**Background**

A university engineering training centre needs a teaching robot for open days and practical classes. It is a wheeled robot with two arms that also carries a small quadcopter, supplied with it. It shows driving, handling and flight in one machine. Students lean on it, handle it and take it apart. Two robots a year are wanted. This is a premium product: capability and openness to study come before cost.

**Goals**

- Each arm handles 2 kg and reaches at least 650 mm from shoulder to tool mounting. It works over tables up to 700 mm high.
- Drive at 1.5 m/s or more, turn on the spot and cross 10 mm door sills.
- Let the 2 kg quadcopter land up to 15 mm off its mark, with 200 mm free between it and the robot's upper body. Hold it safely while driving.
- Run for a two-hour class on one charge.
- Let a class remove and open any arm joint's drive.

**Constraints**

- Indoor use, dry, on hard floors.
- Pass an 800 mm door. Stowed length at most 1,050 mm with the aircraft aboard, height at most 1,200 mm, mass at most 110 kg.
- 48 V nominal battery supply, never above 60 V.
- Stop within 1 m from full speed without tipping, even with both arms out and loaded. Stay put without power on a 1 in 12 ramp.
- The grippers and the aircraft's landing place must not pinch with more than 140 N.
- An emergency stop between 0.6 and 1.7 m above the floor.
- Loss of power must not let a loaded arm fall.

# The design

**What the brief adds up to**

I budget 90 kg. The pieces as drawn add up to nearer 98 kg, so with 4 kg in the grippers I size the base for 102 kg. The hard cases are an arm held straight out with 2 kg, an emergency stop in that pose, and steering at standstill with the wheels locked.

**Turning on the spot without scrubbing**

Fixed wheels driven like a tank's lose. With 530 mm wheelbase and 514 mm track, each tyre would drag sideways about as far as it rolls. Four separate steering drives work, but two suffice. Each side has one upright crank that pulls the front strut one way and the rear strut the other. A spot turn needs atan(265/195) = 53.7° at the kingpins, and the linkage gives 55°.

The tyre's middle lies 62 mm outside the kingpin. A locked wheel at 250 N and friction 0.8 resists with 250 × 0.8 × 0.062 = 12.4 Nm. Through the rods, two wheels ask about 23 Nm of a crank straight ahead and about 30 Nm at full toe-in. The servo actuators give 30 Nm rated and 60 Nm peak, so full toe-in takes the whole rating and leaves the peak in reserve.

**Wheels that stay on the floor**

Four wheels on a rigid frame would leave one in the air at a sill. Each therefore hangs on a strut with ±15 mm of travel: two miniature rails, a coil-over damper, a ball joint above and a long link below. Front springs are 14 N/mm and rear ones 8, because the arms sit in front.

The 254 mm hub motors give 15 Nm each. Climbing a 10 mm sill asks 250 N × 49 mm = 12 Nm of an evenly loaded wheel, and the 40 Nm peak covers an uneven load.

Spring-applied brakes hold 8 Nm a wheel, or 4 × 8 / 0.127 = 252 N. At 102 kg that stops the robot in 0.81 m from the 2 m/s that the motors reach, and in 0.52 m from the 1.6 m/s that the wheel drivers allow. At 90 kg it is 0.29 g, below the estimated 0.36 g at which the robot tips with both arms out and loaded. Stronger brakes would use up that margin.

**An arm built from drives that come out**

Complete bought actuators would save work, but a class could not open them. I build cartridges instead: a strain wave set at 100 to 1, a frameless motor, a crossed roller ring and a driver board. From J2 to the jaw they are 60 mm across and slide into a barrel held by radial screws. A planetary set with a quarter degree of play would let the tool mounting wander 3 mm at full reach.

The links are 350, 225 and 170 mm from axis to axis and on to the flange: 745 mm in all. The payload sits 838 mm from J2 and alone asks 2 × 9.81 × 0.838 = 16 Nm. With the arm's own weight I estimate:

| Axis | Needed, Nm | Rated, Nm |
|---|---|---|
| J1, J2 | 38 | 45, 42 |
| J3 | 19 | 21 |
| J5 | 5.5 | 6.7 |

J4 has J3's drive and a shorter lever. J6 has J5's drive and carries the load near its own axis. Rated torque is motor torque less seal drag, times 100, at 70 %: (0.31 − 0.004) × 70 = 21 Nm for the middle size.

J2 could use one drive of J1's size. That drive is 70 mm across, too big for the 66 mm barrel, and would hold the arm from one side only. Two middle drives back to back between the cheeks of a fork support it at both ends. Shims fill the fork's play, so the cheeks do not load the roller rings.

J1's ring sees about 43 Nm of tilt, or 2 × 43 / 0.0415 = 2.1 kN against its 8.4 kN rating. The 40 × 3 mm upper tube has a section modulus of 3,000 mm³, so 38 Nm gives 13 MPa. The forearm is cranked 57 mm outward and folds flat beside the tube.

**How hard it may pinch**

The jaw's current limit holds it to 3.4 Nm. At 4.5 Nm the pad's inner end, 35 mm from the pivot, would press with 129 N. But behind the pads the bare jaws also close on each other, and 25 mm from the pivot that torque would give 180 N. With 3.4 Nm it is 136 N there and 97 N at the pad's inner end. The grip is weaker for it: 60 mm from the pivot it is 57 N, which holds 2 kg between two pads if the rubber's friction is at least 0.18. The stage's actuator is held to 1 A, or 120 N.

**Room for the quadcopter**

At home its guards come within about 100 mm of the upper stop button. A fixed platform would have to stand some 130 mm further back. The robot would then always be about 1,040 mm long, with next to nothing in hand under the 1,050 mm limit. So the platform runs out 150 mm on two ball slides, and the gap grows to about 230 mm. Four fences with 60° ramps centre the legs from up to 20 mm off. Two indexing plungers pin opposite legs for driving.

**Making two a year**

Nothing here pays for a mould or a die.

- **Spine and covers:** laser-cut and bent steel. The spine is a 2.5 mm tub, 250 mm wide, with welded bulkheads. Bends need relief cuts and straight flanges.
- **Torso and stage:** aluminium sheet and plate, screwed together so they open.
- **Arm links, struts and beams:** mostly milled aluminium, with pocket corners rounded for the cutter.
- **Drive housings, hubs and shafts:** turned aluminium, drilled in jigs.
- **Jaws, docks and arm covers:** sintered PA12. The hollow jaws have 3 mm walls and holes to let the powder out.

Motors, reducers, bearings, rails, dampers, slides and most electronics are bought; the joint boards and the power board are made for this robot.

**Power, leads and stopping**

A 48 V, 30 Ah battery feeds a power board. A contactor switches wheels, steering and arms, and a brake chopper cuts in at 57 V. Two stop buttons lie in series in both channels of a latched relay, and the computer stays alive after a stop.

Each arm has one lead with 48 V and RS-485. It runs from board to board through the hollow hubs, whose 8.4 mm bore passes its plugs. A rolling conduit feeds the stage.

**Building and opening it**

The spine comes first, with steering drives and power board, then deck and beams. Struts are built on the bench and hung under the beams. Battery, covers, wings and carrier follow, then torso, stage, arms from the shoulder outward, and the quadcopter. For service, four screws free the rear cover, four more free the battery's end plate, and once unplugged the battery slides out by its handle. Pins with pulling threads let shoulder and jaw come apart again.

**Check against the brief**

- Payload 2 kg: to be tested. Estimated torques are within the ratings, J3 and J2 by only about a tenth.
- Reach: met, 745 mm.
- Table height: met. The shoulder axes are 773 mm up, and a level arm's elbow and jaws stay above 730 mm.
- Speed: met, 1.6 m/s. The drivers hold the wheels to 720°/s, though the motors reach 900°/s, or 2 m/s.
- Spot turn: met. Sills: met on paper, to be tested loaded.
- Door: met, 610 mm wide straight ahead and 682 mm at full lock.
- Length 910 mm, height 1,028 mm: met.
- Mass: met at about 98 kg, but over my own budget.
- Voltage: 57 V limit, to be tested under hard braking.
- Stopping: to be tested. From 2 m/s it would take 0.81 m once the brakes have closed, and each 0.05 s that they need to close would add 0.1 m. Full speed is therefore capped at 1.6 m/s: 0.52 m then leaves 0.30 s for the brakes and for the delay of the radio stop named below. The tipping margin is to be tested too.
- Ramp: met, 83 N needed of 252 N.
- Students leaning on it: not shown. I have yet to work out what push at the mast or weight on the run-out platform tips the robot, and whether both bear it.
- Landing offset and clearance: met by geometry, 20 mm and about 230 mm, or some 215 mm with the aircraft 15 mm off its mark. Flight is to be tested.
- Holding the aircraft: to be tested. Two pins hold it, against about 20 N at 1 g. They are drawn back by hand before each flight.
- Pinch: to be tested. By calculation it is 136 N between the bare jaws near the pivot, 97 N on the pads and 120 N at the stage. All three depend on the current limits. The spinning rotor adds to the jaw's force, and only 4 N are in hand, and a reducer better than the 70 % assumed would use them up. So I measure it at rest and at full closing speed, and lower the jaw's current limit and speed until it stays under 140 N.
- People near the arms: missed. The arms' own collision force is not limited, so people must stay out of their reach. Once the straps are off, a fence must keep them there, with a gate switch that trips the stop relay by radio, as a lost signal must too. For driving elsewhere with the straps on, a key switch must cut off the arms and bridge the gate switch. The robot's own reset button must work only then; otherwise the reset must come by radio from outside the fence, with all of the inside in view, or whoever presses it trips the relay again on the way out.
- Stop button: met, 785 mm up. Both buttons face the rear, which is awkward from the front, and the upper one has to be reached past the aircraft. The same radio link must carry a stop button in the operator's hand.
- Loss of power: missed, as a loaded arm still comes down; how fast is to be tested. The arms have no brakes. Shorted windings should let a loaded arm sink at about 10° a second, and straps hold the folded arms. J1 to J5 need spring-applied brakes on their motor shafts. The drives have no room for them, so barrels, fork and torso must make some, and the added weight must be worked out against the small torque reserve of J2 and J3. Whether an unpowered jaw keeps hold of 2 kg is to be tested.
- Two hours: to be tested. The battery holds 1,440 Wh. Both arms at their 3 A limit, electronics, brakes and charger take about 475 W, which leaves some 490 Wh for driving.
- Opening the drives: missed, though all of them come out. J2 to the jaw slide out as cartridges; J1's unbolts with the arm's base. But behind each rotor shaft a 16 mm ring magnet is glued to the lead tube. It cannot pass the shaft's 11 mm bore, so motor and reducer stay together. The ring needs a fixing that a class can undo. The driver board covers it, and the motor's three leads are soldered to that board, so they need a plug.
- Cost: not costed. Sixteen drives will dominate it.

An arm's 4 A fuse also means that full torque and full speed never come together.

**Open points**

The model that follows has neither the brakes for the arms' joints, nor the removable fixing for the drives' ring magnets, nor the plugs for their motors' leads, nor the fence with its radio link and key switch, nor the stop button for the operator's hand. For the link I have yet to work out where the receiver and its aerial sit, how it opens both channels of the stop relay, and how the key cuts off the arms at the power board. All of this must be in place before the robot is released.

design.py (build123d, millimetres) builds the pieces and their assembly, and ends with product, the parts list, where each made piece names the folder of its shop programs. Its other words: bodies: what moves as one, the first standing still; joins: how the copies of a body hold; joints: a tree, each at 0 in the pose drawn; stops: copies that meet at the end of a range; loops: pins that close a linkage; couples: gears, screws, belts and cables; springs: their two ends; cables: drawn only; order: each copy with the way it comes from, and how far; show: about six seconds of the product at work; limbs: a latch, tab or flap that bends as part of its piece; yearly: how many are made in a year; drives: what moves each axis; tools: tool points with their payload. Part 1 of 6:

FILE: design.py
"""Dual-arm teaching robot: four steered hub-motor wheels, an open torso with two six-axis arms, and a landing stage for a drone."""

import functools
import math
from collections import defaultdict
from typing import NamedTuple

from build123d import *


# ---------------------------------------------------------------- screws; those without a locking nut go in with medium thread lock
CLEAR = {2: 2.4, 2.5: 2.9, 3: 3.4, 4: 4.5, 5: 5.5, 6: 6.6, 8: 9, 10: 11}  # clearance holes
PITCH = {2: 0.4, 2.5: 0.45, 3: 0.5, 4: 0.7, 5: 0.8, 6: 1, 8: 1.25, 10: 1.5, 12: 1.75}
KEY = {2: 1.5, 2.5: 2, 3: 2.5, 4: 3, 5: 4, 6: 5, 8: 6, 10: 8}  # sockets of cap screws
CAP_HEAD = {2: 3.8, 2.5: 4.5, 3: 5.5, 4: 7, 5: 8.5, 6: 10, 8: 13, 10: 16}  # ISO 4762
BUTTON_HEAD = {3: 5.7, 4: 7.6, 5: 9.5, 6: 10.5}  # ISO 7380
SUNK_HEAD = 2.24  # ISO 10642, times the thread
FLATS = {3: 5.5, 4: 7, 5: 8, 6: 10, 8: 13, 10: 16, 12: 18}  # nuts

# ---------------------------------------------------------------- joint drives, depths below the output face
BARREL_D, CARTRIDGE_D, CARTRIDGE_PLAY = 66, 60, 0.04
CAP_TOP, MOUTH, BORE_FLOOR, BARREL_BACK = 1.5, 6, 56, 60
CLAMP_GAP = 0.2  # stays under a front cap, so that it clamps the roller ring at any width within that ring's tolerance
HUB_D, HUB_PCD, HUB_SCREWS = 37, 30, 6  # output face: six M4 and two dowels on a 30 circle
HUB_DOWEL_D, HUB_DOWEL_L, HUB_DOWEL_C, HUB_DOWEL_OUT, HUB_DOWEL_ANGLES = 4, 10, 0.63, 4, (60, 300)  # the dowels carry the torque, and the link fits one way only
PULL_DOWEL_L, PULL_THREAD = 12, (3, 4.5)  # in the shoulder fork and the moving jaw, which come off sideways: a screw in the outer end draws the dowel
LEAD_TUBE_D, LEAD_BORE, LEAD_FLARE, LEAD_TUBE_END = 10, 8.4, 12.4, 47  # a two-way plug, 7.5 x 2, passes the bore
SEAL_D, SEAL_T = 43, 3
TUBE_SEAL_D, TUBE_LEAD_IN = 14, (0.6, 0.6)  # a lip seal in the rotor shaft runs on the lead tube; the tube's end is eased by this much across, and along
LIP_W, LIP_T = 2, 2  # the shoulders that hold a roller ring
BOLT_PCD, BOLTS, BOLT_SEAT = 54, 6, 4.5
CUP_WALL, SPLINE_PILOT_L = 0.5, 0.8
DOWEL_D, DOWEL_L, DOWEL_C, DOWEL_ANGLES, PIN_PRESS, PIN_SLIP = 3, 5, 0.5, (90, 270), 0.02, 0.03  # the shank of a diamond pin, and the fits of all pins
DIAMOND_D, DIAMOND_W, DIAMOND_L, DIAMOND_C = 2.97, 2.6, 3, 0.3  # the head of a diamond pin: over its lands, across them, its length and lead-in
PIN_COLLAR_D, PIN_COLLAR_T, PIN_COLLAR_PLAY = 4, 1, 0.1  # its collar is pressed home in a counterbore, and what goes over the head keeps it there
PIN_DEPTH = DOWEL_L + PIN_COLLAR_T + PIN_COLLAR_PLAY
DOWEL_SEAT_D = HUB_DOWEL_D - PIN_PRESS
RATIO = 100
MOTOR_BOSS_D, MOTOR_END, END_WINDING = 24, 48.2, 3.5
BALL_D, BALL_OD, BALL_B, BALL_RIB_D = 15, 21, 4, 19.5  # 6702 bearings
SHAFT_BORE, SHAFT_FLAT, ROTOR_END, SHAFT_END, SHAFT_TIP = 11, 7, 44, 44.8, 45.2
DISC_D, DISC_BORE, DISC_T, MAGNET_D, MAGNET_T = 26, 17, 0.5, 16, 1.5  # the motor's optical code disc, and the output's ring magnet
POLE_PAIRS = 8  # of all three motors; the code disc has as many bright sectors
BOARD_D, BOARD_HOLE, BOARD_T, BOARD_PCD, BOARD_SOCKET_X, NOTCH_D = 59.6, 11, 1.6, 54, 18.5, 6
BOARD_ANGLES, LID_ANGLES, LID_SEAT = (30, 150, 270), (90, 210, 330), 58.2
LID_SPACER_L = 6  # at J4 the board is held by spacers, which take three more of the cover's screws
RADIAL_DEPTH, ALL_ROUND, OFF_NECK = 11, range(30, 390, 60), (30, 90, 270, 330)  # screws that hold a cartridge in its barrel
DIAGONALS = (45, 135, 225, 315)


class Drive(NamedTuple):
    """One size of joint drive. The values given here are those of the middle size."""
    prefix: str = ""
    roller_d: float = 25  # crossed roller ring
    roller_od: float = 41
    roller_pitch: float = 32.7
    roller_top: float = 7
    roller_end: float = 15
    hub_end: float = 14.9
    cup_top: float = 15  # the flexspline's boss
    cup_floor: float = 18
    boss_d: float = 27.2
    boss_bore: float = 11
    cup_pcd: float = 19
    cup_screw: int = 3
    teeth_d: float = 43.2  # circular spline
    spline_d: float = CARTRIDGE_D
    pilot_d: float = 46
    spline_pcd: float = BOLT_PCD
    spline_top: float = 20.5
    spline_end: float = 27
    ball_tops: tuple = (28, 35.5)
    stator_d: float = 50  # motor
    stator_bore: float = 35
    slots: int = 18
    stack_top: float = 33.5
    stack: float = 10
    rotor_bore: float = 26
    longer: float = 0  # moves the encoders and the board back


STANDARD = Drive()  # J2 to J4: a size 17 short cup
SMALL = Drive("Small", cup_top=16, boss_d=23, cup_pcd=17, teeth_d=36, spline_d=50, pilot_d=38, spline_pcd=44, spline_top=22.5, ball_tops=(28, 33),
              stator_d=38, stator_bore=26, slots=12, stack_top=37.5, stack=6, rotor_bore=18)  # J5, J6 and the jaw: a size 14 short cup
LONG = Drive("Long", roller_d=30, roller_od=55, roller_pitch=41.5, roller_top=11, roller_end=21, hub_end=36.9, cup_top=37, cup_floor=40, boss_d=32, boss_bore=16, cup_pcd=24, cup_screw=4,
             teeth_d=51, spline_d=70, pilot_d=54, spline_pcd=62, spline_top=58.5, spline_end=66, ball_tops=(67, 81), stack_top=72.5, stack=26, longer=55)  # J1, which reaches into the torso: a size 20 cup
SMALL_PLATE_END, SMALL_SHELL_D = 31.2, 40.5  # the small motor's housing
LONG_MOUTH, LONG_CAP_SEAT, LONG_CAP_PCD, LONG_BOLT_SEAT, LONG_BOLT_ANGLES = 8, 4, 60.4, 97.5, range(15, 375, 30)
END_CAP_T, END_CAP_BOSS, END_CAP_HOLE, END_CAP_HOLE_X = 2, 7.4, 14, -10  # closes J1's board inside the torso
ARM_FEEDS = {4: -1.7, 3: 2.2}  # 48 V and RS-485: diameter, and place across the end cap's grommet
ARM_DRIVES = [LONG, STANDARD, STANDARD, STANDARD, SMALL, SMALL, SMALL]
# Rated and peak N m, J1 to the jaw. Rated is the motor's less 0.004 for its seal, at 100 to 1 and 70 %: 45, 21 or 6.7, which is within the reducer's continuous torque; J2 has two drives.
# Peak is the reducer's, and at J1 the board's 8 A. The jaw's current is limited, so that it pinches with less than 140 N even behind its pads, 25 from the pivot.
ARM_TORQUES = [(45, 80), (42, 74), (21, 37), (21, 37), (6.7, 19), (6.7, 19), (3.4, 3.4)]
# A whole arm draws 4 A at most, and 3 A for long: the computer shares this out, and each board holds its motor to its share. The 4 A fuse opens from 5.4 A; the lead's plugs bear 6.5.
# Holding 2 kg straight out takes about 1.7 A, and the rest lifts it at 115 degrees a second; peak torques are for low speeds.
ARM_AMPERES = 4

# ---------------------------------------------------------------- arm; x along the folded forearm, y along J2, z along J1
J1_Z, J2_RISE, UPPER_ARM, FOREARM, FOREARM_CRANK, WRIST, FLANGE_X, JAW_PIVOT = LONG.spline_top, 45, 350, 218, 57, 70, 100, 49
OUTPUT, J2_OUTPUT = 28, 53.5  # output faces, from the middle of a link
PLATE_D, PLATE_T, PILOT_DEPTH, PLATE_SEAT = 62, 7, 1, 4  # a link's plate on a hub
GROOVE_W, GROOVE_DEPTH, WELL_D, WELL_X = 5, 3.5, 13, 22  # the lead's way in a plate
BASE_D, BASE_T, BASE_PCD = 104, 10, 84
FORK_W, FORK_FLOOR, FORK_CORNER, FORK_EDGE = 50, 10, 22, 5.5
SHIM_T, FORK_LEAD_Y, FORK_LEAD_D = 0.3, 52.5, 9  # the upper arm slides into the fork with a shim's play at each cheek
TUBE_D, TUBE_WALL, TUBE_START, TUBE_END, SPIGOT_L = 40, 3, 58, 262, 22
SPIGOT_D = TUBE_D - 2 * TUBE_WALL - 0.2
TUBE_SCREWS = (TUBE_START + 13, TUBE_END - 13)
COVER_SCREWS, COVER_SEAT, COVER_EAR_D = (125, 180), TUBE_D / 2 + 2, 8
CRANK_ANGLE, CRANK_RADIUS = 42, 70  # the forearm's bend
CRANK_RUN = (FOREARM_CRANK - CRANK_RADIUS * (1 - math.cos(math.radians(CRANK_ANGLE)))) / math.sin(math.radians(CRANK_ANGLE))
CRANK_ARC = CRANK_RADIUS * math.radians(CRANK_ANGLE)
SPINE_L = CRANK_RUN + CRANK_ARC + FOREARM - CRANK_RUN * math.cos(math.radians(CRANK_ANGLE)) - CRANK_RADIUS * math.sin(math.radians(CRANK_ANGLE))
TROUGH_W, TROUGH_DEPTH, ISLAND_D = 22, 10, 8
FOREARM_SCREWS = (46, 100, SPINE_L - 46)  # along the spine
TOOL_FLANGE_D, TOOL_FLANGE_T, SKIRT_T, WEB_W = 56, 9, 11, 48
GRIP_OUTPUT, JAW_L, JAW_BOSS_D, JAW_HEEL, JAW_SCREW_X, JAW_SCREW_Y = 29.5, 87, 48, 24.5, -33, 12
IDLE_PIN_D, IDLE_PIN_L, IDLE_PIN_C, IDLE_PIN_THREAD = 6, 10, 0.8, (4, 6)  # the jaw's idle pivot, with a pulling thread
WEB_SCREW_X, WEB_SCREW_Y = -32, 9
JAW_LUG_X, JAW_LUG_Y, JAW_LUG_Z, JAW_LUG_SCREWS = 36, -10, -26, ((31, -4), (31, 20))  # takes the grip's moment off the fixed jaw
JAW_WALL, JAW_HOLLOW, JAW_POWDER_HOLES = 3, ((40, 11.5), (48, 11.5), (67, 4.7), (80, 4.7), (80, 40), (40, 40)), (-20, 8)
PAD_W, PAD_T, PAD_BEND, PAD_LINE = 44, 1.5, 10, ((35, 4.8), (46, 7.6), (66, 0.2), (85, 0.2))  # rubber on the gripping faces
YOKE_ROUND, YOKE_SEAM = 52, 54
CHEVRONS = [*range(-104, -82, 6), *range(-282, -260, 6)]  # grooves on the tube cover's bulges
# rows: place along the link, y from, y to, z from, z to, and the corner radii at the two sides
NECK_ROWS = [(-TUBE_START, -20, 20, -20, 20, 19.5, 19.5), (-47, -22, 22, -20.5, 20.5, 19.5, 19.5), (-33, -29, 29, -22, 22, 20, 20), (-10, -40, 40, -25, 25, 22, 22)]
ELBOW_ROWS = [(0, 27, 35, -31, 31, 0.6, 3), (10, 27, 35, -29.5, 29.5, 0.6, 3), (20, 27, 35, -24.5, 24.5, 0.6, 3), (32, 27, 35, -17, 17, 0.8, 3), (42, 25, 35, -14.5, 14.5, 2, 4),
              (55, 13, 34, -14, 14, 6, 6), (70, -8, 28, -17, 17, 14, 11), (UPPER_ARM - TUBE_END, -20, 20, -20, 20, 19.5, 19.5)]
FOREARM_ROWS = [(0, -32, 25, -33, 33, 3, 2), (10, -32, 25, -31.8, 31.8, 3, 2), (22, -32, 25, -28.5, 28.5, 4, 4), (36, -31, 23, -24.5, 24.5, 10, 10), (56, -26, 20, -20.5, 20.5, 16, 16),
                (82, -20, 18.5, -18, 18, 17, 17), (115, -18, 18, -17.5, 17.5, 17, 17), (SPINE_L - 72, -18.5, 18, -17.5, 17.5, 17, 17), (SPINE_L - 50, -24, 19, -18.5, 18.5, 15, 16),
                (SPINE_L - 34, -31, 23.5, -22, 22, 8, 10), (SPINE_L - 22, -32, 25, -27, 27, 4, 4), (SPINE_L - 10, -32, 25, -31.6, 31.6, 3, 2), (SPINE_L, -32, 25, -33, 33, 3, 2)]
JAW_ROWS = [(-38, -35.5, 35.5, -33, 33, 3, 3), (-12, -37, 37, -38, 36, 3, 3), (18, -37.5, 37.5, -38, 36.5, 3, 3), (44, -36.5, 36.5, -31, 31, 3, 3), (68, -31, 31, -21, 21, 3, 3), (JAW_L, -24, 24, -12, 12, 3, 3)]
SLEEVE_ROWS = [(-292, -23, 6, -28, 6, 12, 12), (-282, -25.5, 8, -38, 8, 15, 15), (-262, -25.5, 10, -38, 8, 15, 15), (-246, -23.5, 10, -25, 8, 16, 16), (-225, -23.5, 10, -25, 8, 16, 16),
               (-140, -23.5, 10, -25, 8, 16, 16), (-120, -24, 10, -28, 8, 16, 16), (-98, -25, 10, -39, 8, 15, 15), (-74, -25, 10, -38, 8, 15, 15), (-62, -23, 8, -26, 8, 12, 12)]
# the tube cover's two rims end blunt, 1.5 thick or more: (x, z) beside its screws, (x, y) on the far side
SLEEVE_RIM = [(-300, -4), (-282, 2.5), (-258, 2.5), (-249, -1), (-125, -1), (-100, 2), (-68, 2), (-50, -2)]
SLEEVE_FAR_RIM = [(-258, 11), (-246, 4), (-135, 4), (-108, 11)]
SLEEVE_END = -291.5  # its flat end at the elbow
ARM_RANGES = [(-150, 150), (0, 180), (-165, 0), (-80, 80), (-85, 85), (-160, 160), (-90, 0)]
ARM_SPEEDS = [180, 180, 225, 225, 225, 225, 180]
UNFOLDED = {2: {3: -80}, 3: {2: 90}, 4: {3: -60}}  # J2, J3 and J4 have their whole range once the straps are open and a neighbour has moved
ARM_POSES = {"right": (0, 0, -1, -2, 13, 90, 0), "left": (0, 0, -1, -2, -9, -90, 0)}
TORSO_HALF, SHOULDER_Y, SHOULDER_Z = 80, -235, 773
STRAP_X, STRAP_W, STRAP_T, STRAP_SIDES, STRAP_OPEN = -218, 48, 1.5, (-23.55, TUBE_D / 2 + 0.05), 165
STRAP_END, STRAP_LAP, STRAP_SEWN, STRAP_HINGE = 56, 50, 25, (-23, 67.6)

# ---------------------------------------------------------------- wheels and struts; a strut's x points outward from its kingpin
TRACK, WHEELBASE, TYRE_D, TYRE_W, RIM_D = 514, 530, 254, 64, 176
KINGPIN_X, AXLE_Z = 195, TYRE_D / 2
WHEEL_X = TRACK / 2 - KINGPIN_X
TYRE_HOLES, TYRE_ROWS, TREAD_GROOVES = 36, ((222, 9, 0), (195, 7, 5)), 24  # rows: circle, hole, first angle
MOTOR_COVER_D, MOTOR_COVER_PCD = 132, 119
BRAKE_D, BRAKE_BORE, BRAKE_Z, BRAKE_GAP = 84, 44, (18, 28.2, 31), 0.3  # in the bulge of the outer cover
KNUCKLE_X, KNUCKLE_HALF, KNUCKLE_Z, KNUCKLE_WALL, KNUCKLE_FLOOR = (-12, 27), 28, (114, 246), 8, 141
AXLE_SCREWS = [(y, z) for y in (-13, 13) for z in (-7, 7)]  # the hub motor's one-sided flange
RAIL_Z, RAIL_HOLES, RAIL_W, RAIL_H = (146, 246), (160, 200, 240), 15, 10  # miniature rail, size 15; at the damper's stop it is still 3 below the head
RAIL_SCREWS = RAIL_HOLES[::2]  # the carriage covers the middle hole
CARRIAGE_Z, CARRIAGE_W, CARRIAGE_L, CARRIAGE_H, CARRIAGE_PITCH = 201, 32, 58.8, 16, 25
HEAD_X, HEAD_Z, CHEEK_T, CHEEK_LOW = (-40, 24), (264, 296), 6, 178
HEAD_HALF = KNUCKLE_HALF + CARRIAGE_H
CHEEK_SCREWS = [(-30, 286), (15, 286)]
CHEEK_ROW_X, CHEEK_ROW_Z, CHEEK_SLOT_X = -33, (200, 216, 232, 248), -22  # screws in the cheeks' spare fixing points
EYE_Z, EYE_D, EYE_W, SPRING_Z, SPRING_D, SPRING_WIRE, BUMP = (152, 272), 18, 12, (174, 250), 30, 3.5, 15
FRONT_SPRING_D, FRONT_SPRING_WIRE = 31, 4  # stiffer, as the front wheels carry the arms
LOW_BALL_Z, SPACER_L, TOP_BALL_W, HEAD_BOSS = 96, 11, 9, 2  # the boss keeps the kingpin screw's tip 2 above the damper's eye
TOP_BALL_Z = HEAD_Z[1] + HEAD_BOSS + SPACER_L + TOP_BALL_W / 2
CUP_D, CUP_SCREW_PCD, CUP_SCREW_ANGLES = 40, 30, (0, 120, 240)
LINK_PIVOT_X, LINK_PIVOT_Z, LINK_T, LUG_HALF, LUG_T = 21, 107, 20, 38, 4
LINK_COLLAR_T, LINK_END_PLAY = 1, 0.8  # the play takes up the scatter of the bent bracket
LINK_L = math.hypot(KINGPIN_X - LINK_PIVOT_X, LINK_PIVOT_Z - LOW_BALL_Z)
LINK_DROOP = math.degrees(math.atan2(LINK_PIVOT_Z - LOW_BALL_Z, KINGPIN_X - LINK_PIVOT_X))
LINK_W = 2 * (LUG_HALF - LUG_T - LINK_COLLAR_T) - LINK_END_PLAY
ROD_ENDS = {6: (12.7, 9, 20, 6.75, 36, 22), 10: (19.05, 14, 28, 10.5, 48, 30)}  # ball, its width, eye, its width, to the stud's end, to the rod's end
STEER_X, STEER_ARM, CRANK_T, CRANK_PCD, WASHER_T, TIE_D = 235, 45, 8, 28, 1.6, 10
TIE_Z = HEAD_Z[1] + WASHER_T + ROD_ENDS[6][1] / 2
CRANK_PINS = {-1: (44, 12), 1: (-42, 0)}  # front and rear, on the left crank: both wheels of a side steer alike within 0.5 degrees
TIE_LENGTHS = {e: math.dist((STEER_X + x, y), (KINGPIN_X + STEER_ARM, e * WHEELBASE / 2)) for e, (x, y) in CRANK_PINS.items()}
STEER_DRIVE_D, STEER_DRIVE_PCD, STEER_OUTPUT_D = 92, 82, 68
STEER_RANGE, KINGPIN_RANGE = (-36, 51), (-30.5, 55)  # of crank and wheels, toe out and toe in; it turns on the spot with the wheels at 53.7

# ---------------------------------------------------------------- chassis
TUB_HALF, TUB_END, TUB_Z, TUB_T, TUB_FLANGE, BULKHEAD_T = 125, 288, (130, 330), 2.5, 150, 5
BEAM_HALF, BEAM_Y, BEAM_T, BEAM_END_T, BEAM_TAPER = 237, (232, 292), 20, 11, 218
BEAM_TOP = TUB_Z[1] + BEAM_T
FLANGE_SCREW_X, BEAM_SCREW_Y, WING_SCREW_Y = 139, (246, 278), (-200, -70, 70, 200)
DECK_T, DECK_END, WING_T, WING_END, WING_TIP, WING_TIP_END, WING_SHOULDER, WING_BEND, WING_SLOPE = 4, 230, 3, 228, 300, 165, 235, 165, 5
COVER_W, COVER_H, COVER_DEPTH, COVER_T, COVER_Z, SIGN_T = 254, 204, 41.5, 1.5, 233, 3
COVER_SCREW_X, COVER_SCREW_Z, SIGN_SCREW_X, SIGN_SCREW_Z = 98, 90, 119, 92
COVER_FACE = TUB_END + BULKHEAD_T + COVER_DEPTH
BOX_HALF, BOX_Z, BOX_OUT, BOX_T, BOX_SCREW_Y, BOX_SCREW_Z, BOX_FRAME_T = 85, (136, 272), 286, 2.5, 64, 49, 4
BOX_MID = sum(BOX_Z) / 2
BOX_FOOT, BOX_FOOT_HALF, BOX_BOLT_Y, BOX_BOLT_PITCH = 108, 51, 99, 43  # two flanges bolt each side box to the spine
BATTERY_W, BATTERY_L, BATTERY_H, GUIDE_T, GUIDE_X, GUIDE_SCREW_Y = 165, 340, 128, 10, 60, (-20, 240)
GUIDE_W, GUIDE_LEAD = 20, (10, 3)
HANDLE_PITCH, HANDLE_W, HANDLE_H, HANDLE_SEAT = 110, 20, 34, 9
BATTERY_Z = TUB_Z[0] + TUB_T + GUIDE_T
BATTERY_PLATE_T, BATTERY_SCREW_X, BATTERY_SCREW_Z = 3, 98, (185, 225)
PLUG_W, PLUG_L, PLUG_Z = 30, 14, (106, 122)  # on the battery's rear end
PANEL_Z, STOP_X, SWITCH_X, CHARGE_X, RESET_X = 296, 0, -55, 55, 81  # controls on the rear cover
CARRIER_T, CARRIER_Y, CARRIER_HALF, CARRIER_WIDE, CARRIER_SCREW_X, CARRIER_POST_Y = 6, (-305, 342), 115, 138, 105, (20, 170)
CARRIER_WINDOWS = ((68, -245, -110), (40, -85, 40))  # half width, from and to; none lies under the stage, whose ends stay 25 or more from every edge of the carrier
CARRIER_TOP = BEAM_TOP + CARRIER_T
LEAD_HOLE, LEAD_HOLE_D = (0, -212), 26  # leads from the spine up into the torso
WHEEL_SOCKET_X, WHEEL_SOCKET_Z, SOCKET_HOLE = 170, 246, 16.2  # the hub motors plug into the side boxes
# under the deck: size, middle, and the pitch of its screws
DECK_UNITS = {"Wheel driver": ((150, 97, 31), [(0, -142), (0, 142)], (136, 60)), "Converter": ((74, 74, 32), [(-55, 45), (55, 45)], (60, 60)), "Contactor": ((46, 62, 44), [(88, -48)], (30, 48)),
              "Brake chopper": ((110, 70, 30), [(-30, -45)], (96, 40))}
# the power board stands behind the front cover, with its fuses and plugs toward the opening
POWER_BOARD, POWER_BOARD_Z, POWER_BOARD_GAP = (-65, 65, -76, 38), 222, 8
POWER_BOARD_HOLES = [(x, y) for x in (-60, 0, 60) for y in (-71, 33)]
STAND_Y, STAND_T, STAND_HALF, STAND_TOP, STAND_FOOT, STAND_SCREW_X = -205, 4, 70, 262, 30, 50
IO_SIZE, IO_PITCH, IO_Z = (90, 60, 30), (70, 44), 205  # the module that works the power board, on the back of its bracket
POWER_SOCKETS = {"right steering": (-44, 31), "right arm": (-30, 31), "front wheels": (-14, 31), "rear wheels": (14, 31), "left arm": (30, 31), "left steering": (44, 31),
                 "battery plus": (56, -20), "to contactor": (56, -5), "from contactor": (56, 11), "battery minus": (-56, 0),
                 "12 V converter": (-14, -31), "24 V converter": (14, -31), "stage": (-28, -31), "coil": (33, -21),
                 "chopper": (-48, -69), "right brakes": (-31, -69), "left brakes": (-14, -69), "control": (16, -69), "stop button": (35, -69), "top stop button": (49, -69),
                 "reset button": (54, -58), "feedback": (54, -48)}  # on the board

# ---------------------------------------------------------------- torso and mast
SIDE_T, TORSO_FRONT, TORSO_REAR, TORSO_SKIRT, TORSO_KNEE, TORSO_BROW, TORSO_TOP = 5, -341, -150, -105, 735, -283, 826
TORSO_INNER = TORSO_HALF - SIDE_T
FOOT_SCREW_Y, FOOT_OUT = (-285, -205, -130), 114
FOOT_SCREW_X = CARRIER_SCREW_X - 2
POST, POST_WALL, POST_Z, POST_SCREW_Z, POST_SLOTS, POST_SLOT_W = 35, 5, (362, 733), (384, 488, 582, 706), ((430, 456), (614, 674)), 14
PORT_Z, PORT_D, POST_PAIRS, POST_CLUSTER = 404, 15, (470, 600), (8.5, 10)
GUSSET_Y, GUSSET_H, GUSSET_BAR = -300, 82, 6
POST_Y = TORSO_FRONT + POST / 2
FRONT_T, FRONT_SCREW_Z, PANEL_W, PANEL_SPAN, PANEL_T = 3, (420, 715), 166, (392, 735), 3
FRONT_FOOT_Z, FRONT_FOOT_PITCH = 383, 16  # a pair of screws into each post, below the white panel
HOOD_T, HOOD_REAR, ROOF_BAR, ROOF_BAR_Y, ROOF_SCREW_X = 2, -140, 15, (-215, -160), 58
ROOF = TORSO_TOP + HOOD_T
SCREEN_W, SCREEN_H, SCREEN_SCREWS = 121, 88, (69, 38)
SHELF_T, SHELVES = 8, {"Lower shelf": (440, (-300, -95), (-270, -160)), "Upper shelf": (632, (-292, -150), (-268, -163))}  # top, from and to, screws
BRACE_W, BRACE_H, BRACE_FOOT, BRACE_SLOPE, BRACE_L, BRACE_BOLT = 30, 40, (-302, 540), 28, 226, 157
BRACKET_Y, BRACKET_Z, BRACKET_OUT, BRACKET_SCREW_Z = (-336, -294), (506, 568), 120, (522, 552)
MAST_HALF, MAST_T, MAST_Y, MAST_TOP, MAST_NOSE, MAST_RAIL, MAST_BAR_T, MAST_PLATE_T = 47, 4, (-173, -147), 995, -291, 19, 6, 3
MAST_INNER = MAST_HALF - MAST_T
MAST_REAR_H, MAST_FOOT_H, MAST_SCREW_X = 38, 10, 30
SCANNER_Y, SCANNER_W, SCANNER_PITCH, RECEIVER_Y = -245, 65, (36, 48), -185  # four M3 on 36 x 48
CAMERA_Y, AERIAL_AT, AERIAL_TILTS = -245, (-276, 815), {-1: 90, 1: 12}
STOP_PANEL_HALF, STOP_PANEL_T, STOP_PANEL_LOW, STOP_PANEL_SCREW_X, TOP_STOP_Z = 28, 4, 760, 15, 785  # a second stop button, at hand height between the shoulders
COMPUTER_Y, NETWORK_Y, MAST_LEAD_AT, MAST_LEAD_D = -222, -240, (24, -187), 20

# ---------------------------------------------------------------- landing stage and drone
STAGE_HALF, STAGE_Y, STAGE_Z, STAGE_SIDE_T, STAGE_END_T, STAGE_TRAVEL = 100, (68, 378), (364, 498), 3, 8, 150
STAGE_MID, STAGE_SCREW_Z, STAGE_SCREW_X = sum(STAGE_Y) / 2, (428, 484), 70
PLATFORM_W, PLATFORM_L, PLATFORM_T, PLATFORM_RIM = 424, 326, 2, 18
PLATFORM_TOP = STAGE_Z[1] + PLATFORM_T
SLIDE_T, SLIDE_H, SLIDE_L, SLIDE_Z, SLIDE_WEB, RUNNER_T, RUNNER_TOP = 12.7, 45, 300, 393, 1.2, 3, 419
SLIDE_INNER_HOLES, SLIDE_OUTER_HOLES, SLIDE_ACCESS_D = (-81, 0, 81), (-132, -103, -54, 54, 103, 132), 9
RUNNER_X, RUNNER_FOOT_SCREWS = STAGE_HALF + SLIDE_T, (-85, 0, 85)
RAM_X, RAM_Y, RAM_Z = -45, (-125, 130), 463  # the stage's actuator, pin to pin
CHARGER_AT, CHARGER_PITCH = (-30, 275), (70, 44)  # under the platform
OUTLET_AT, OUTLET_SIZE, OUTLET_PITCH = (187, 300), (26, 40, 48), 24  # the charger's outlet hangs under the platform's left edge
CONDUIT_D, CONDUIT_X, CONDUIT_Z, CONDUIT_POST_D, CONDUIT_POST_Y, CONDUIT_POST_SEAT = 16, -58, (388, 432), 24, (-20, 30), 6
DRONE_Y, LEG, LEG_X, LEG_Y, DRONE_DECK, DRONE_TOP, DRONE_PLATE_T = 234, 20, 80, 62, 606, 722, 3
GUARD_T, FLIGHT_PITCH, LEG_HOLES = 6, 30.5, (510, 665, 685)
DRONE_MOTOR_AT, DRONE_MOTOR_H, PROPELLER_D, GUARD_R, DRONE_POST_AT, DRONE_POST_H, DRONE_SCREW_AT = 131, 30, 230, 150, 38, 82, (55, 62)
DOCK_SCREWS, DOCK_FOOT, DOCK_HALF, DOCK_HORN_X = 30, 22, 90, 36
DOCK_RAMP = ((0, 18), (-20, 52))  # 60 degrees: a leg that lands up to 20 off slides home
# two indexing plungers, in the rear and the left dock, pin opposite legs of the drone while the robot drives; they are drawn back and turned for flight
LATCH_X, LATCH_Z = {"Rear dock": LEG_X, "Left dock": -LEG_Y}, LEG_HOLES[0] - PLATFORM_TOP
LATCH_THREAD, LATCH_PIN, LATCH_STROKE, LATCH_HOLE, LATCH_NECK, LATCH_KNOB, LATCH_LUG_W, LATCH_LUG_T, LATCH_NUT_T, LATCH_NUT_SEAT = 8, 5, 6, 7.5, 12, 16, 20, 16, 4, 11
FLIGHT_BATTERY = (34, 105, 33)


# ================================================================ modelling helpers
LOW = (Align.CENTER, Align.CENTER, Align.MIN)
SUB = Mode.SUBTRACT
X, Y, Z = Vector(1, 0, 0), Vector(0, 1, 0), Vector(0, 0, 1)
SIDES = (-1, 1)


def facing(origin, way, x_dir=None):
    """A place at origin whose z points along way."""
    return Plane(Vector(origin), x_dir=x_dir, z_dir=way).location


def circle_of(pcd, angles, z=0):
    """Places on a bolt circle; a number gives that many at even steps."""
    return [Rot(0, 0, a) * Pos(pcd / 2, 0, z) for a in (range(0, 360, 360 // angles) if isinstance(angles, int) else angles)]


def grid(xs, ys):
    return [(x, y) for x in xs for y in ys]


def both(v):
    return (-v, v)


def turned(*points, mode=Mode.ADD, at=Location()):
    """Revolves an outline of (diameter, z) about z."""
    with BuildSketch(Plane(at * Plane.XZ.location)) as section:
        Polygon(*[(d / 2, z) for d, z in points], align=None)
    revolve(section.sketch, axis=Axis(at.position, Plane(at).z_dir), mode=mode)


def ring(inner, outer, z0, z1, mode=Mode.ADD, at=Location()):
    turned((inner, z0), (outer, z0), (outer, z1), (inner, z1), mode=mode, at=at)


def block(xs, ys, zs, mode=Mode.ADD):
    with Locations((sum(xs) / 2, sum(ys) / 2, sum(zs) / 2)):
        Box(abs(xs[1] - xs[0]), abs(ys[1] - ys[0]), abs(zs[1] - zs[0]), mode=mode)


def bores(places, d, depth, rise=0):
    """Flat-bottomed or through holes, from each place down its z."""
    with Locations(*[p * Pos(0, 0, -depth) for p in places]):
        Cylinder(d / 2, depth + rise, align=LOW, mode=SUB)


def tapped(places, d, depth):
    """Blind threads; the tap drill runs on by two pitches and ends in its point."""
    core, end = d - PITCH[d], depth + 2 * PITCH[d]
    for p in places:
        turned((0, 0.5), (d, 0.5), (d, -depth), (core, -depth), (core, -end), (0, -end - 0.3 * core), mode=SUB, at=p)


def countersunk(places, d, depth):
    head = SUNK_HEAD * d
    for p in places:
        turned((0, 2), (head + 4, 2), (CLEAR[d], (CLEAR[d] - head) / 2), (CLEAR[d], -depth), (0, -depth), mode=SUB, at=p)


def outline(*corners):
    """A face with straight sides through (x, y) or (x, y, corner radius)."""
    face = Face(Wire.make_polygon([c[:2] for c in corners]))
    for c in corners:
        if len(c) > 2 and c[2]:
            face = face.fillet_2d(c[2], [min(face.vertices(), key=lambda v: math.hypot(v.X - c[0], v.Y - c[1]))])
    return face if face.normal_at().Z > 0 else -face


def window(x0, x1, y0, y1, r=3):
    return outline((x0, y0, r), (x1, y0, r), (x1, y1, r), (x0, y1, r))


def prism(plane, face, start, end, mode=Mode.ADD):
    """Extrudes a face that is drawn in the plane, from start to end along the plane's normal."""
    extrude((plane.offset(start) * face).faces(), end - start, dir=plane.z_dir, mode=mode)


def slot(a, b, w):
    """A round-ended slot between two centres."""
    a, b = Vector(a), Vector(b)
    half = (b - a).length / 2 + w / 2
    along, across = (b - a).normalized(), Z.cross(b - a).normalized() * w / 2
    mid = (a + b) / 2
    return Face(Wire([Edge.make_line(a - across, b - across), Edge.make_three_point_arc(b - across, mid + along * half, b + across),
                      Edge.make_line(b + across, a + across), Edge.make_three_point_arc(a + across, mid - along * half, a - across)]))


def folded(points, t, r):
    """The section of bent sheet, t thick on the left of the line through these points, with the inside radius r."""
    p = [Vector(q) for q in points]
    normals = [Z.cross((b - a).normalized()) for a, b in zip(p, p[1:])]
    near, far = [(*points[0], 0)], [(*tuple(p[0] + normals[0] * t)[:2], 0)]
    for q, a, b in zip(p[1:], normals, normals[1:]):
        left = a.cross(b).Z > 0
        near.append((q.X, q.Y, r + t * left))
        far.append((*tuple(q + (a + b) * (t / (1 + a.dot(b))))[:2], r + t * (not left)))
    return outline(*near, points[-1], tuple(p[-1] + normals[-1] * t)[:2], *far[::-1])


def tray(w, h, depth, t):
    """A bent tray on z = 0 with four flanges up; its corners are left open."""
    for plane, across, along in ((Plane.XZ, w, h), (Plane.YZ, h, w)):
        prism(plane, folded([(-across / 2, depth), (-across / 2, 0), (across / 2, 0), (across / 2, depth)], t, t), 2.5 * t - along / 2, along / 2 - 2.5 * t)


def flat(face, t, cuts=(), holes=(), z=0):
    """A plate on z, less its windows and its holes, which are (diameter, centres)."""
    with BuildSketch(Plane.XY.offset(z)) as plan:
        add(face)
        for cut in cuts:
            add(cut, mode=SUB)
        for d, centres in holes:
            with Locations(*centres):
                Circle(d / 2, mode=SUB)
    extrude(plan.sketch, t)


def plate(w, h, r=2):
    return window(-w / 2, w / 2, -h / 2, h / 2, r)


def on_top(points, z):
    return [Pos(x, y, z) for x, y in points]


def from_below(points, z):
    return [facing((x, y, z), -Z) for x, y in points]


def even(rows, count):
    """Rows at even steps, on curves that pass through the given ones and never overshoot them."""
    rates = [[(v - u) / (b[0] - a[0]) for u, v in zip(a, b)] for a, b in zip(rows, rows[1:])]
    slopes = [rates[0], *([2 * p * q / (p + q) if p * q > 0 else 0 for p, q in zip(a, b)] for a, b in zip(rates, rates[1:])), rates[-1]]
    out = []
    for i in range(count):
        s = rows[0][0] + (rows[-1][0] - rows[0][0]) * i / (count - 1)
        k = max(j for j in range(len(rows) - 1) if rows[j][0] <= s + 1e-9)
        h = rows[k + 1][0] - rows[k][0]
        t = (s - rows[k][0]) / h
        out.append([(1 + 2 * t) * (1 - t) ** 2 * a + t * (1 - t) ** 2 * h * p + t * t * (3 - 2 * t) * b + t * t * (t - 1) * h * q for a, b, p, q in zip(rows[k], rows[k + 1], slopes[k], slopes[k + 1])])
    return out


def section(row, wall=0):
    _, y0, y1, z0, z1, r0, r1 = row
    most = min(y1 - y0, z1 - z0) / 2 - wall - 0.3
    r0, r1 = (min(max(r - wall, 0.5), most) for r in (r0, r1))
    return outline((y0 + wall, z0 + wall, r0), (y1 - wall, z0 + wall, r1), (y1 - wall, z1 - wall, r1), (y0 + wall, z1 - wall, r0))


def flowing(rows, count=14, wall=0, plane_at=Plane.YZ.offset):
    """A smooth solid through rounded sections."""
    return Solid.make_loft([(plane_at(row[0]) * section(row, wall)).outer_wire() for row in even(rows, count)])


def barrel_end(row, plane, turn):
    """Half a barrel about the plane's x, which closes a flowing link."""
    _, y0, y1, _, radius, r0, r1 = row
    return Solid.revolve(plane * outline((y0, 0), (y1, 0), (y1, turn * radius, r1), (y0, turn * radius, r0)), 180, Axis(plane.origin, plane.x_dir))


# ================================================================ standard parts
def hex_socket(flats, top, depth):
    with BuildSketch(Plane.XY.offset(top)) as socket:
        RegularPolygon(flats / 2, 6, major_radius=False)
    extrude(socket.sketch, -depth, mode=SUB)


def make_cap_screw(d, length):
    with BuildPart() as screw:
        turned((0, -length), (d, -length), (d, 0), (CAP_HEAD[d], 0), (CAP_HEAD[d], d), (0, d))
        hex_socket(KEY[d], d, 0.55 * d)
    return screw.part


def make_button_screw(d, length):
    with BuildPart() as screw:
        turned((0, -length), (d, -length), (d, 0), (BUTTON_HEAD[d], 0), (BUTTON_HEAD[d], 0.15 * d), (0.8 * d, 0.55 * d), (0, 0.55 * d))
        hex_socket(KEY[d] * 0.8, 0.55 * d, 0.35 * d)
    return screw.part


def make_countersunk_screw(d, length):
    with BuildPart() as screw:
        turned((0, -length), (d, -length), (d, -0.62 * d), (SUNK_HEAD * d, 0), (0, 0))
        hex_socket(KEY[d] * 0.8, 0, 0.4 * d)
    return screw.part


def make_nut(d, height):
    with BuildPart() as nut:
        with BuildSketch():
            RegularPolygon(FLATS[d] / 2, 6, major_radius=False)
            Circle(d / 2, mode=SUB)
        extrude(amount=height)
    return nut.part


def make_ring(inner, outer, z0, z1):
    """A plain ring: washer, bearing ring, magnet or spring."""
    with BuildPart() as part:
        ring(inner, outer, z0, z1)
    return part.part


# ================================================================ joint cartridge; z = 0 is the output face
HUB_ANGLES = range(30, 390, 360 // HUB_SCREWS)
UNDER = Rot(180, 0, 0)
END_CAP_GROMMET = Pos(END_CAP_HOLE_X, 0, -BARREL_BACK) * UNDER


def radial_places(d, angles, z=-RADIAL_DEPTH):
    return [Rot(0, 0, a) * facing((d / 2, 0, z), X) for a in angles]


def cup_pins(size):
    return [p * UNDER for p in circle_of(size.cup_pcd, DOWEL_ANGLES, -size.hub_end)]


def spline_pins(size):
    return circle_of(size.spline_pcd, DOWEL_ANGLES, -size.spline_end)


def pin_seats(places, depth):
    bores(places, DOWEL_D - PIN_PRESS, depth)
    bores(places, PIN_COLLAR_D + PIN_COLLAR_PLAY, PIN_COLLAR_T + PIN_COLLAR_PLAY)


def output_hub(size, *tube):
    end, pilot, shoulder, top = size.hub_end, size.boss_bore - 0.02, size.roller_d + 2 * LIP_W, size.roller_top
    with BuildPart() as hub:
        turned((LEAD_FLARE, 0), (HUB_D - 1, 0), (HUB_D, -0.5), (HUB_D, 0.5 - top), (shoulder, 0.5 - top), (shoulder, -top), (size.roller_d, -top), (size.roller_d, 0.4 - end), (size.roller_d - 0.8, -end),
               (pilot, -end), (pilot, 0.5 - size.cup_floor), (size.boss_bore - 1, -size.cup_floor), *tube, (LEAD_BORE, (LEAD_BORE - LEAD_FLARE) / 2))
        bores(circle_of(HUB_PCD, HUB_DOWEL_ANGLES), HUB_DOWEL_D + PIN_SLIP, STANDARD.roller_top)
        tapped([p * UNDER for p in circle_of(size.cup_pcd, 6, -end)], size.cup_screw, 2 * size.cup_screw)
    return hub.part


def tube_end(size):
    """The lead tube's end, over which the seal's lip slides."""
    (less, run), end = TUBE_LEAD_IN, -LEAD_TUBE_END - size.longer
    return [(LEAD_TUBE_D, end + run), (LEAD_TUBE_D - less, end), (LEAD_BORE, end)]


def short_hub(size):
    with BuildPart() as hub:
        add(output_hub(size, *tube_end(size)))
        bores(circle_of(HUB_PCD, HUB_ANGLES), 4, size.roller_top)
        pin_seats(cup_pins(size), size.hub_end)  # the diamond pins carry the cup's torque
    return hub.part


def make_output_hub():
    return short_hub(STANDARD)


def make_small_output_hub():
    return short_hub(SMALL)


def make_long_output_hub():
    seat = LEAD_TUBE_D + 0.06  # its tube is too long to turn, and is bonded in while a jig centres its far end
    with BuildPart() as hub:
        add(output_hub(LONG, (seat + 0.6, -LONG.cup_floor), (seat, 0.3 - LONG.cup_floor), (seat, -LONG.roller_end), (LEAD_BORE, -LONG.roller_end)))
        tapped(circle_of(HUB_PCD, HUB_ANGLES), 4, 7)
        pin_seats(cup_pins(LONG), PIN_DEPTH + 1)
    return hub.part


def make_lead_tube():
    with BuildPart() as tube:
        turned((LEAD_BORE, -LONG.roller_end), (LEAD_TUBE_D, -LONG.roller_end), *tube_end(LONG))
    return tube.part


def make_hub_sleeve():
    """The long cup's screws clamp the roller ring through it."""
    return make_ring(LONG.roller_d + 0.05, LONG.roller_d + 2 * LIP_W, -LONG.cup_top, -LONG.roller_end)


def make_clamp_disc():
    """The small cup's screws clamp the roller ring through it."""
    with BuildPart() as disc:
        places = [tuple(p.position)[:2] for p in circle_of(SMALL.cup_pcd, [*range(0, 360, 60), *DOWEL_ANGLES])]
        flat(Face(Wire.make_circle(SMALL.roller_d / 2 + LIP_W)), SMALL.cup_top - SMALL.roller_end, holes=[(SMALL.boss_bore + 0.2, [(0, 0)]), (CLEAR[3], places)], z=-SMALL.cup_top)
    return disc.part


SEAL_SEAT = [(HUB_D + 0.8, -CAP_TOP - SEAL_T), (SEAL_D, -CAP_TOP - SEAL_T), (SEAL_D, -CAP_TOP - 0.3), (SEAL_D + 0.6, -CAP_TOP)]


def make_front_cap():
    spigot, lip = STANDARD.roller_od - 0.04, -STANDARD.roller_top  # the lip presses the bearing's split outer ring shut
    with BuildPart() as cap:
        turned((BARREL_D - 1.2, -CAP_TOP), (BARREL_D, -CAP_TOP - 0.6), (BARREL_D, 0.4 - MOUTH), (BARREL_D - 0.8, -MOUTH), (spigot, -MOUTH), (spigot, lip), (HUB_D + 0.8, lip), *SEAL_SEAT)
        bores(circle_of(BOLT_PCD, BOLTS), CLEAR[3], MOUTH)
        bores(circle_of(BOLT_PCD, BOLTS), 6, BOLT_SEAT)
    return cap.part


def make_long_front_cap():
    spigot, lip, inner = LONG.roller_od - 0.04, -LONG.roller_top, LONG.roller_od - 3 * LIP_W
    with BuildPart() as cap:
        turned((spigot - 1, -CAP_TOP), (spigot, -CAP_TOP - 0.5), (spigot, -LONG_CAP_SEAT), (BARREL_D - 0.8, -LONG_CAP_SEAT), (BARREL_D, -LONG_CAP_SEAT - 0.4), (BARREL_D, -LONG_MOUTH), (spigot, -LONG_MOUTH),
               (spigot, lip + 0.4), (spigot - 0.8, lip), (inner, lip), (inner, -LONG_MOUTH), (HUB_D + 0.8, -LONG_MOUTH), *SEAL_SEAT)
        bores(circle_of(LONG_CAP_PCD, LONG_BOLT_ANGLES), CLEAR[2.5], LONG_MOUTH)
    return cap.part


def gear_bore(size, face, lip):
    """From the circular spline's pilot past the roller ring's shoulder to its seat; lip: the shoulder's bore."""
    end, under = size.spline_top, size.roller_end + LIP_T
    return [(size.pilot_d + 0.6, -end), (size.pilot_d, 0.3 - end), (size.pilot_d, -under), (lip, -under), (lip, -size.roller_end), (size.roller_od, -size.roller_end), (size.roller_od, -face - 0.3), (size.roller_od + 0.6, -face)]


def bearing_housing(size, *rear):
    outer, face = CARTRIDGE_D - CARTRIDGE_PLAY, MOUTH + CLAMP_GAP
    with BuildPart() as housing:
        turned((outer, -face), (outer, rear[0][1] + 0.4), *rear, *gear_bore(size, face, size.roller_od - 2 * LIP_W))
        bores(circle_of(BOLT_PCD, BOLTS), CLEAR[3], size.spline_top)
        tapped(radial_places(outer, HUB_ANGLES), 3, 6)
    return housing.part


def make_bearing_housing():
    return bearing_housing(STANDARD, (CARTRIDGE_D - CARTRIDGE_PLAY - 0.8, -STANDARD.spline_top))


def make_small_bearing_housing():
    step = -SMALL.roller_end - 1
    return bearing_housing(SMALL, (CARTRIDGE_D - CARTRIDGE_PLAY - 0.8, step), (SMALL.spline_d, step), (SMALL.spline_d, -SMALL.spline_top))


def winding_room(size):
    """Diameter and depth of the recess for the front end of the windings."""
    return size.stator_d - 1.4, size.stack_top - END_WINDING - 0.5


def motor_housing(size, *outside):
    (front, rear), seat, stator, face = size.ball_tops, BALL_OD + 0.02, size.stator_d + 0.06, -size.spline_end
    (room, wall), boss_end = winding_room(size), -rear - BALL_B
    turned((size.pilot_d + 0.6, face), (outside[0][0], face), *outside, (stator, outside[-1][1]), (stator, -size.stack_top), (room, -size.stack_top), (room, -wall), (MOTOR_BOSS_D, -wall), (MOTOR_BOSS_D, boss_end),
           (BALL_OD + 0.6, boss_end), (seat, boss_end + 0.3), (seat, -rear), (BALL_RIB_D, -rear), (BALL_RIB_D, -front - BALL_B), (seat, -front - BALL_B), (seat, -front - 0.3), (BALL_OD + 0.6, -front),
           (size.pilot_d, -front), (size.pilot_d, face - 0.3))


def make_motor_housing():
    outer = CARTRIDGE_D - CARTRIDGE_PLAY
    with BuildPart() as housing:
        motor_housing(STANDARD, (outer, 0.5 - MOTOR_END), (outer - 1, -MOTOR_END))
        tapped(circle_of(BOLT_PCD, BOLTS, -STANDARD.spline_end), 3, 9)
        tapped([p * UNDER for p in circle_of(BOARD_PCD, BOARD_ANGLES + LID_ANGLES, -MOTOR_END)], 2, 5.5)
    return housing.part


def make_small_motor_housing():
    outer = CARTRIDGE_D - CARTRIDGE_PLAY
    with BuildPart() as housing:
        motor_housing(SMALL, (outer, 0.5 - SMALL_PLATE_END), (outer - 1, -SMALL_PLATE_END), (SMALL_SHELL_D, -SMALL_PLATE_END), (SMALL_SHELL_D, -ROTOR_END))
        bores(circle_of(BOLT_PCD, BOLTS), 3, SMALL_PLATE_END)
        bores(circle_of(BOARD_PCD, BOARD_ANGLES), 2, SMALL_PLATE_END)
        pin_seats(spline_pins(SMALL), SMALL_PLATE_END - SMALL.spline_end)  # the through-bolts pass outside the small spline; diamond pins carry its torque
    return housing.part

def make_long_motor_housing():
    end = MOTOR_END + LONG.longer
    with BuildPart() as housing:
        motor_housing(LONG, (LONG.spline_d, 0.5 - end), (LONG.spline_d - 1, -end))
        bolts = [p * UNDER for p in circle_of(LONG.spline_pcd, LONG_BOLT_ANGLES, -end)]
        bores(bolts, CLEAR[3], end - LONG.spline_end)
        bores(bolts, 6, end - LONG_BOLT_SEAT)
        tapped([p * UNDER for p in circle_of(BOARD_PCD, BOARD_ANGLES + LID_ANGLES, -end)], 2, 5.5)
    return housing.part


def make_end_cap():
    """Keeps fingers and dust from J1's board, on whose edge it centres; it is no wider than the motor, so that it passes the torso's side."""
    bore, back = BOARD_D + 0.6, -BARREL_BACK - END_CAP_T
    with BuildPart() as cap:
        turned((bore + 1, -MOTOR_END), (LONG.spline_d, -MOTOR_END), (LONG.spline_d, back + 1), (LONG.spline_d - 2, back), (0, back), (0, -BARREL_BACK), (bore, -BARREL_BACK), (bore, -MOTOR_END - 0.5))
        for at in circle_of(BOARD_PCD, LID_ANGLES):
            prism(Plane(at), slot((0, 0), (3, 0), END_CAP_BOSS), -BARREL_BACK, -BORE_FLOOR + 2)
        seats = [p * UNDER for p in circle_of(BOARD_PCD, LID_ANGLES, -LID_SEAT)]
        bores(seats, CLEAR[2], 5)
        bores(seats, 4.2, 0, rise=5)
        bores([Pos(END_CAP_HOLE_X, 0, -BARREL_BACK)], END_CAP_HOLE, END_CAP_T)
    return cap.part


def make_end_cap_grommet():
    with BuildPart() as grommet:
        add(grommet_for(END_CAP_HOLE, END_CAP_T))
        ring(0, END_CAP_HOLE - 2, 0, END_CAP_T)
        for d, y in ARM_FEEDS.items():
            ring(0, d, -3, END_CAP_T + 3, SUB, Pos(0, y))
    return grommet.part


def make_lid_spacer():
    return hexagon_spacer(2, 3.5, LID_SPACER_L, 6)


def make_joint_spacer():
    return hexagon_spacer(2, 3.5, MOTOR_END - SMALL_PLATE_END, 4)


def rotor_shaft(size):
    top, seat, flange = -size.spline_top, size.rotor_bore - 0.04, max(DISC_D, size.rotor_bore + 2)
    web, end, back, tip = -size.ball_tops[1] - BALL_B, -ROTOR_END - size.longer, -SHAFT_END - size.longer, -SHAFT_TIP - size.longer
    with BuildPart() as shaft:
        turned((SHAFT_BORE, top), (BALL_D - 0.6, top), (BALL_D - 0.02, top - 0.3), (BALL_D - 0.02, web), (BALL_D + 1.5, web), (BALL_D + 1.5, web - 0.7), (seat - 0.8, web - 0.7), (seat, web - 1.1),
               (seat, end), (flange, end), (flange, back), (DISC_BORE - 0.04, back), (DISC_BORE - 0.04, tip),
               (TUBE_SEAL_D + 0.6, tip), (TUBE_SEAL_D, tip + 0.3), (TUBE_SEAL_D, tip + SEAL_T), (SHAFT_BORE, tip + SEAL_T))
        block((SHAFT_FLAT, BALL_D), both(BALL_D), (top, -size.spline_end), SUB)  # drives the wave generator
    return shaft.part


def make_rotor_shaft():
    return rotor_shaft(STANDARD)


def make_small_rotor_shaft():
    return rotor_shaft(SMALL)


def make_long_rotor_shaft():
    return rotor_shaft(LONG)


def make_joint_board():
    """Its top, with the sockets, looks away from the motor."""
    with BuildPart() as board:
        with BuildSketch():
            Circle(BOARD_D / 2)
            Circle(BOARD_HOLE / 2, mode=SUB)
            with Locations(*circle_of(BOARD_PCD, [-a for a in BOARD_ANGLES])):
                Circle(1.1, mode=SUB)
            with Locations(*circle_of(BOARD_PCD + 2, [-a for a in LID_ANGLES])):
                Circle(NOTCH_D / 2, mode=SUB)
        extrude(amount=BOARD_T)
    return board.part


def roller_outer_ring(size):
    p, h, top, end = size.roller_pitch + 0.5, 2.1, -size.roller_top, -size.roller_end
    mid = (top + end) / 2
    with BuildPart() as outer:
        turned((p, top), (size.roller_od, top), (size.roller_od, end), (p, end), (p, mid - h), (p + 2 * h, mid), (p, mid + h))
    return outer.part


def roller_inner_ring(size):
    p, h, top, end = size.roller_pitch, 2.1, -size.roller_top, -size.roller_end
    mid = (top + end) / 2
    with BuildPart() as inner:  # the row of rollers is drawn as one ridge
        turned((size.roller_d, top), (p - 0.5, top), (p - 0.5, mid + h), (p + 0.4, mid + h), (p + 0.4 + 2 * h, mid), (p + 0.4, mid - h), (p - 0.5, mid - h), (p - 0.5, end), (size.roller_d, end))
    return inner.part


def make_roller_outer_ring():
    return roller_outer_ring(STANDARD)


def make_roller_inner_ring():
    return roller_inner_ring(STANDARD)


def make_long_roller_outer_ring():
    return roller_outer_ring(LONG)


def make_long_roller_inner_ring():
    return roller_inner_ring(LONG)


def make_output_seal():
    top, low = -CAP_TOP, -CAP_TOP - SEAL_T
    with BuildPart() as seal:
        turned((HUB_D + 1, top), (SEAL_D, top), (SEAL_D, low), (SEAL_D - 2, low), (SEAL_D - 2, top - 1), (HUB_D + 2, top - 1), (HUB_D + 1.6, low + 0.6), (HUB_D, low + 0.6), (HUB_D, low + 1.4))
    return seal.part


def make_tube_seal():
    """Its lip looks toward the reducer, whose grease it keeps from the code disc."""
    back, front, d = -SHAFT_TIP, SEAL_T - SHAFT_TIP, LEAD_TUBE_D
    with BuildPart() as seal:
        turned((d + 0.8, back), (TUBE_SEAL_D, back), (TUBE_SEAL_D, front), (TUBE_SEAL_D - 1.6, front), (TUBE_SEAL_D - 1.6, back + 1), (d + 1.6, back + 1), (d + 1.2, front - 0.6), (d, front - 0.6), (d, front - 1.4))
    return seal.part


def circular_spline(size, d, angles):
    bore = size.teeth_d + 0.1
    with BuildPart() as spline:
        ring(bore, size.spline_d - CARTRIDGE_PLAY, -size.spline_end, -size.spline_top)
        ring(bore, size.pilot_d - 0.02, -size.spline_end - SPLINE_PILOT_L, SPLINE_PILOT_L - size.spline_top)
        bores(circle_of(size.spline_pcd, angles), d, size.spline_end)
    return spline.part


def make_circular_spline():
    return circular_spline(STANDARD, 3.5, 2 * BOLTS)  # every second hole is used


def make_small_circular_spline():
    return circular_spline(SMALL, DOWEL_D + 0.02, DOWEL_ANGLES)  # its unused bolt holes are left out


def make_long_circular_spline():
    return circular_spline(LONG, 3.5, LONG_BOLT_ANGLES)


def flexspline(size):
    floor, end, inner = -size.cup_floor, -size.spline_end, size.teeth_d - 2 * CUP_WALL
    with BuildPart() as cup:
        turned((size.boss_bore, -size.cup_top), (size.boss_d, -size.cup_top), (size.boss_d, floor + CUP_WALL), (size.teeth_d, floor + CUP_WALL), (size.teeth_d, end), (inner, end), (inner, floor), (size.boss_bore, floor))
        bores(circle_of(size.cup_pcd, 6), size.cup_screw + 0.5, -floor)
        bores(circle_of(size.cup_pcd, DOWEL_ANGLES), DOWEL_D + 0.01, -floor)
    return cup.part


def make_flexspline():
    return flexspline(STANDARD)


def make_small_flexspline():
    return flexspline(SMALL)


def make_long_flexspline():
    return flexspline(LONG)


def wave_generator(size):
    outer, top, end, nose = size.teeth_d - 2 * CUP_WALL - 0.1, -size.spline_top, -size.spline_end, -size.ball_tops[0]
    with BuildPart() as cam:
        turned((BALL_D + 0.02, top), (outer, top), (outer, end), (outer - 3, end), (outer - 3, end + 1), (outer - 9, end + 1), (outer - 9, end), (BALL_D + 2, end), (BALL_D + 2, nose), (BALL_D + 0.02, nose))
        block((SHAFT_FLAT + 0.02, SHAFT_FLAT + 1), both(3), (top, end))  # flat in the bore
    return cam.part


def make_wave_generator():
    return wave_generator(STANDARD)


def make_small_wave_generator():
    return wave_generator(SMALL)


def make_long_wave_generator():
    return wave_generator(LONG)


def coil_circle(size):
    return (size.stator_bore + size.stator_d) / 2 - 0.4


def joint_stator(size):
    top, low = -size.stack_top, -size.stack_top - size.stack
    with BuildPart() as stator:
        ring(size.stator_bore, size.stator_d, low, top)
        for z in (top + END_WINDING / 2, low - END_WINDING / 2):
            with Locations(*circle_of(coil_circle(size), size.slots, z)):
                Box(4.2, 5.6, END_WINDING)  # coils
    return stator.part


def make_joint_stator():
    return joint_stator(STANDARD)


def make_small_joint_stator():
    return joint_stator(SMALL)


def make_long_joint_stator():
    return joint_stator(LONG)


def joint_rotor(size):
    return make_ring(size.rotor_bore, size.stator_bore - 1.2, -ROTOR_END - size.longer, -size.stack_top)


def make_joint_rotor():
    return joint_rotor(STANDARD)


def make_small_joint_rotor():
    return joint_rotor(SMALL)


def make_long_joint_rotor():
    return joint_rotor(LONG)


def dowel_pin(d, length, lead):
    """ISO 8734; the chamfered end lies on z = 0."""
    with BuildPart() as pin:
        with Locations((0, 0, lead)):
            Cylinder(d / 2, length - lead, align=LOW)
        fillet(pin.edges().sort_by(Axis.Z)[-1], 0.08 * d)
        Cone(d / 2 - lead * math.tan(math.radians(15)), d / 2, lead, align=LOW)
    return pin.part
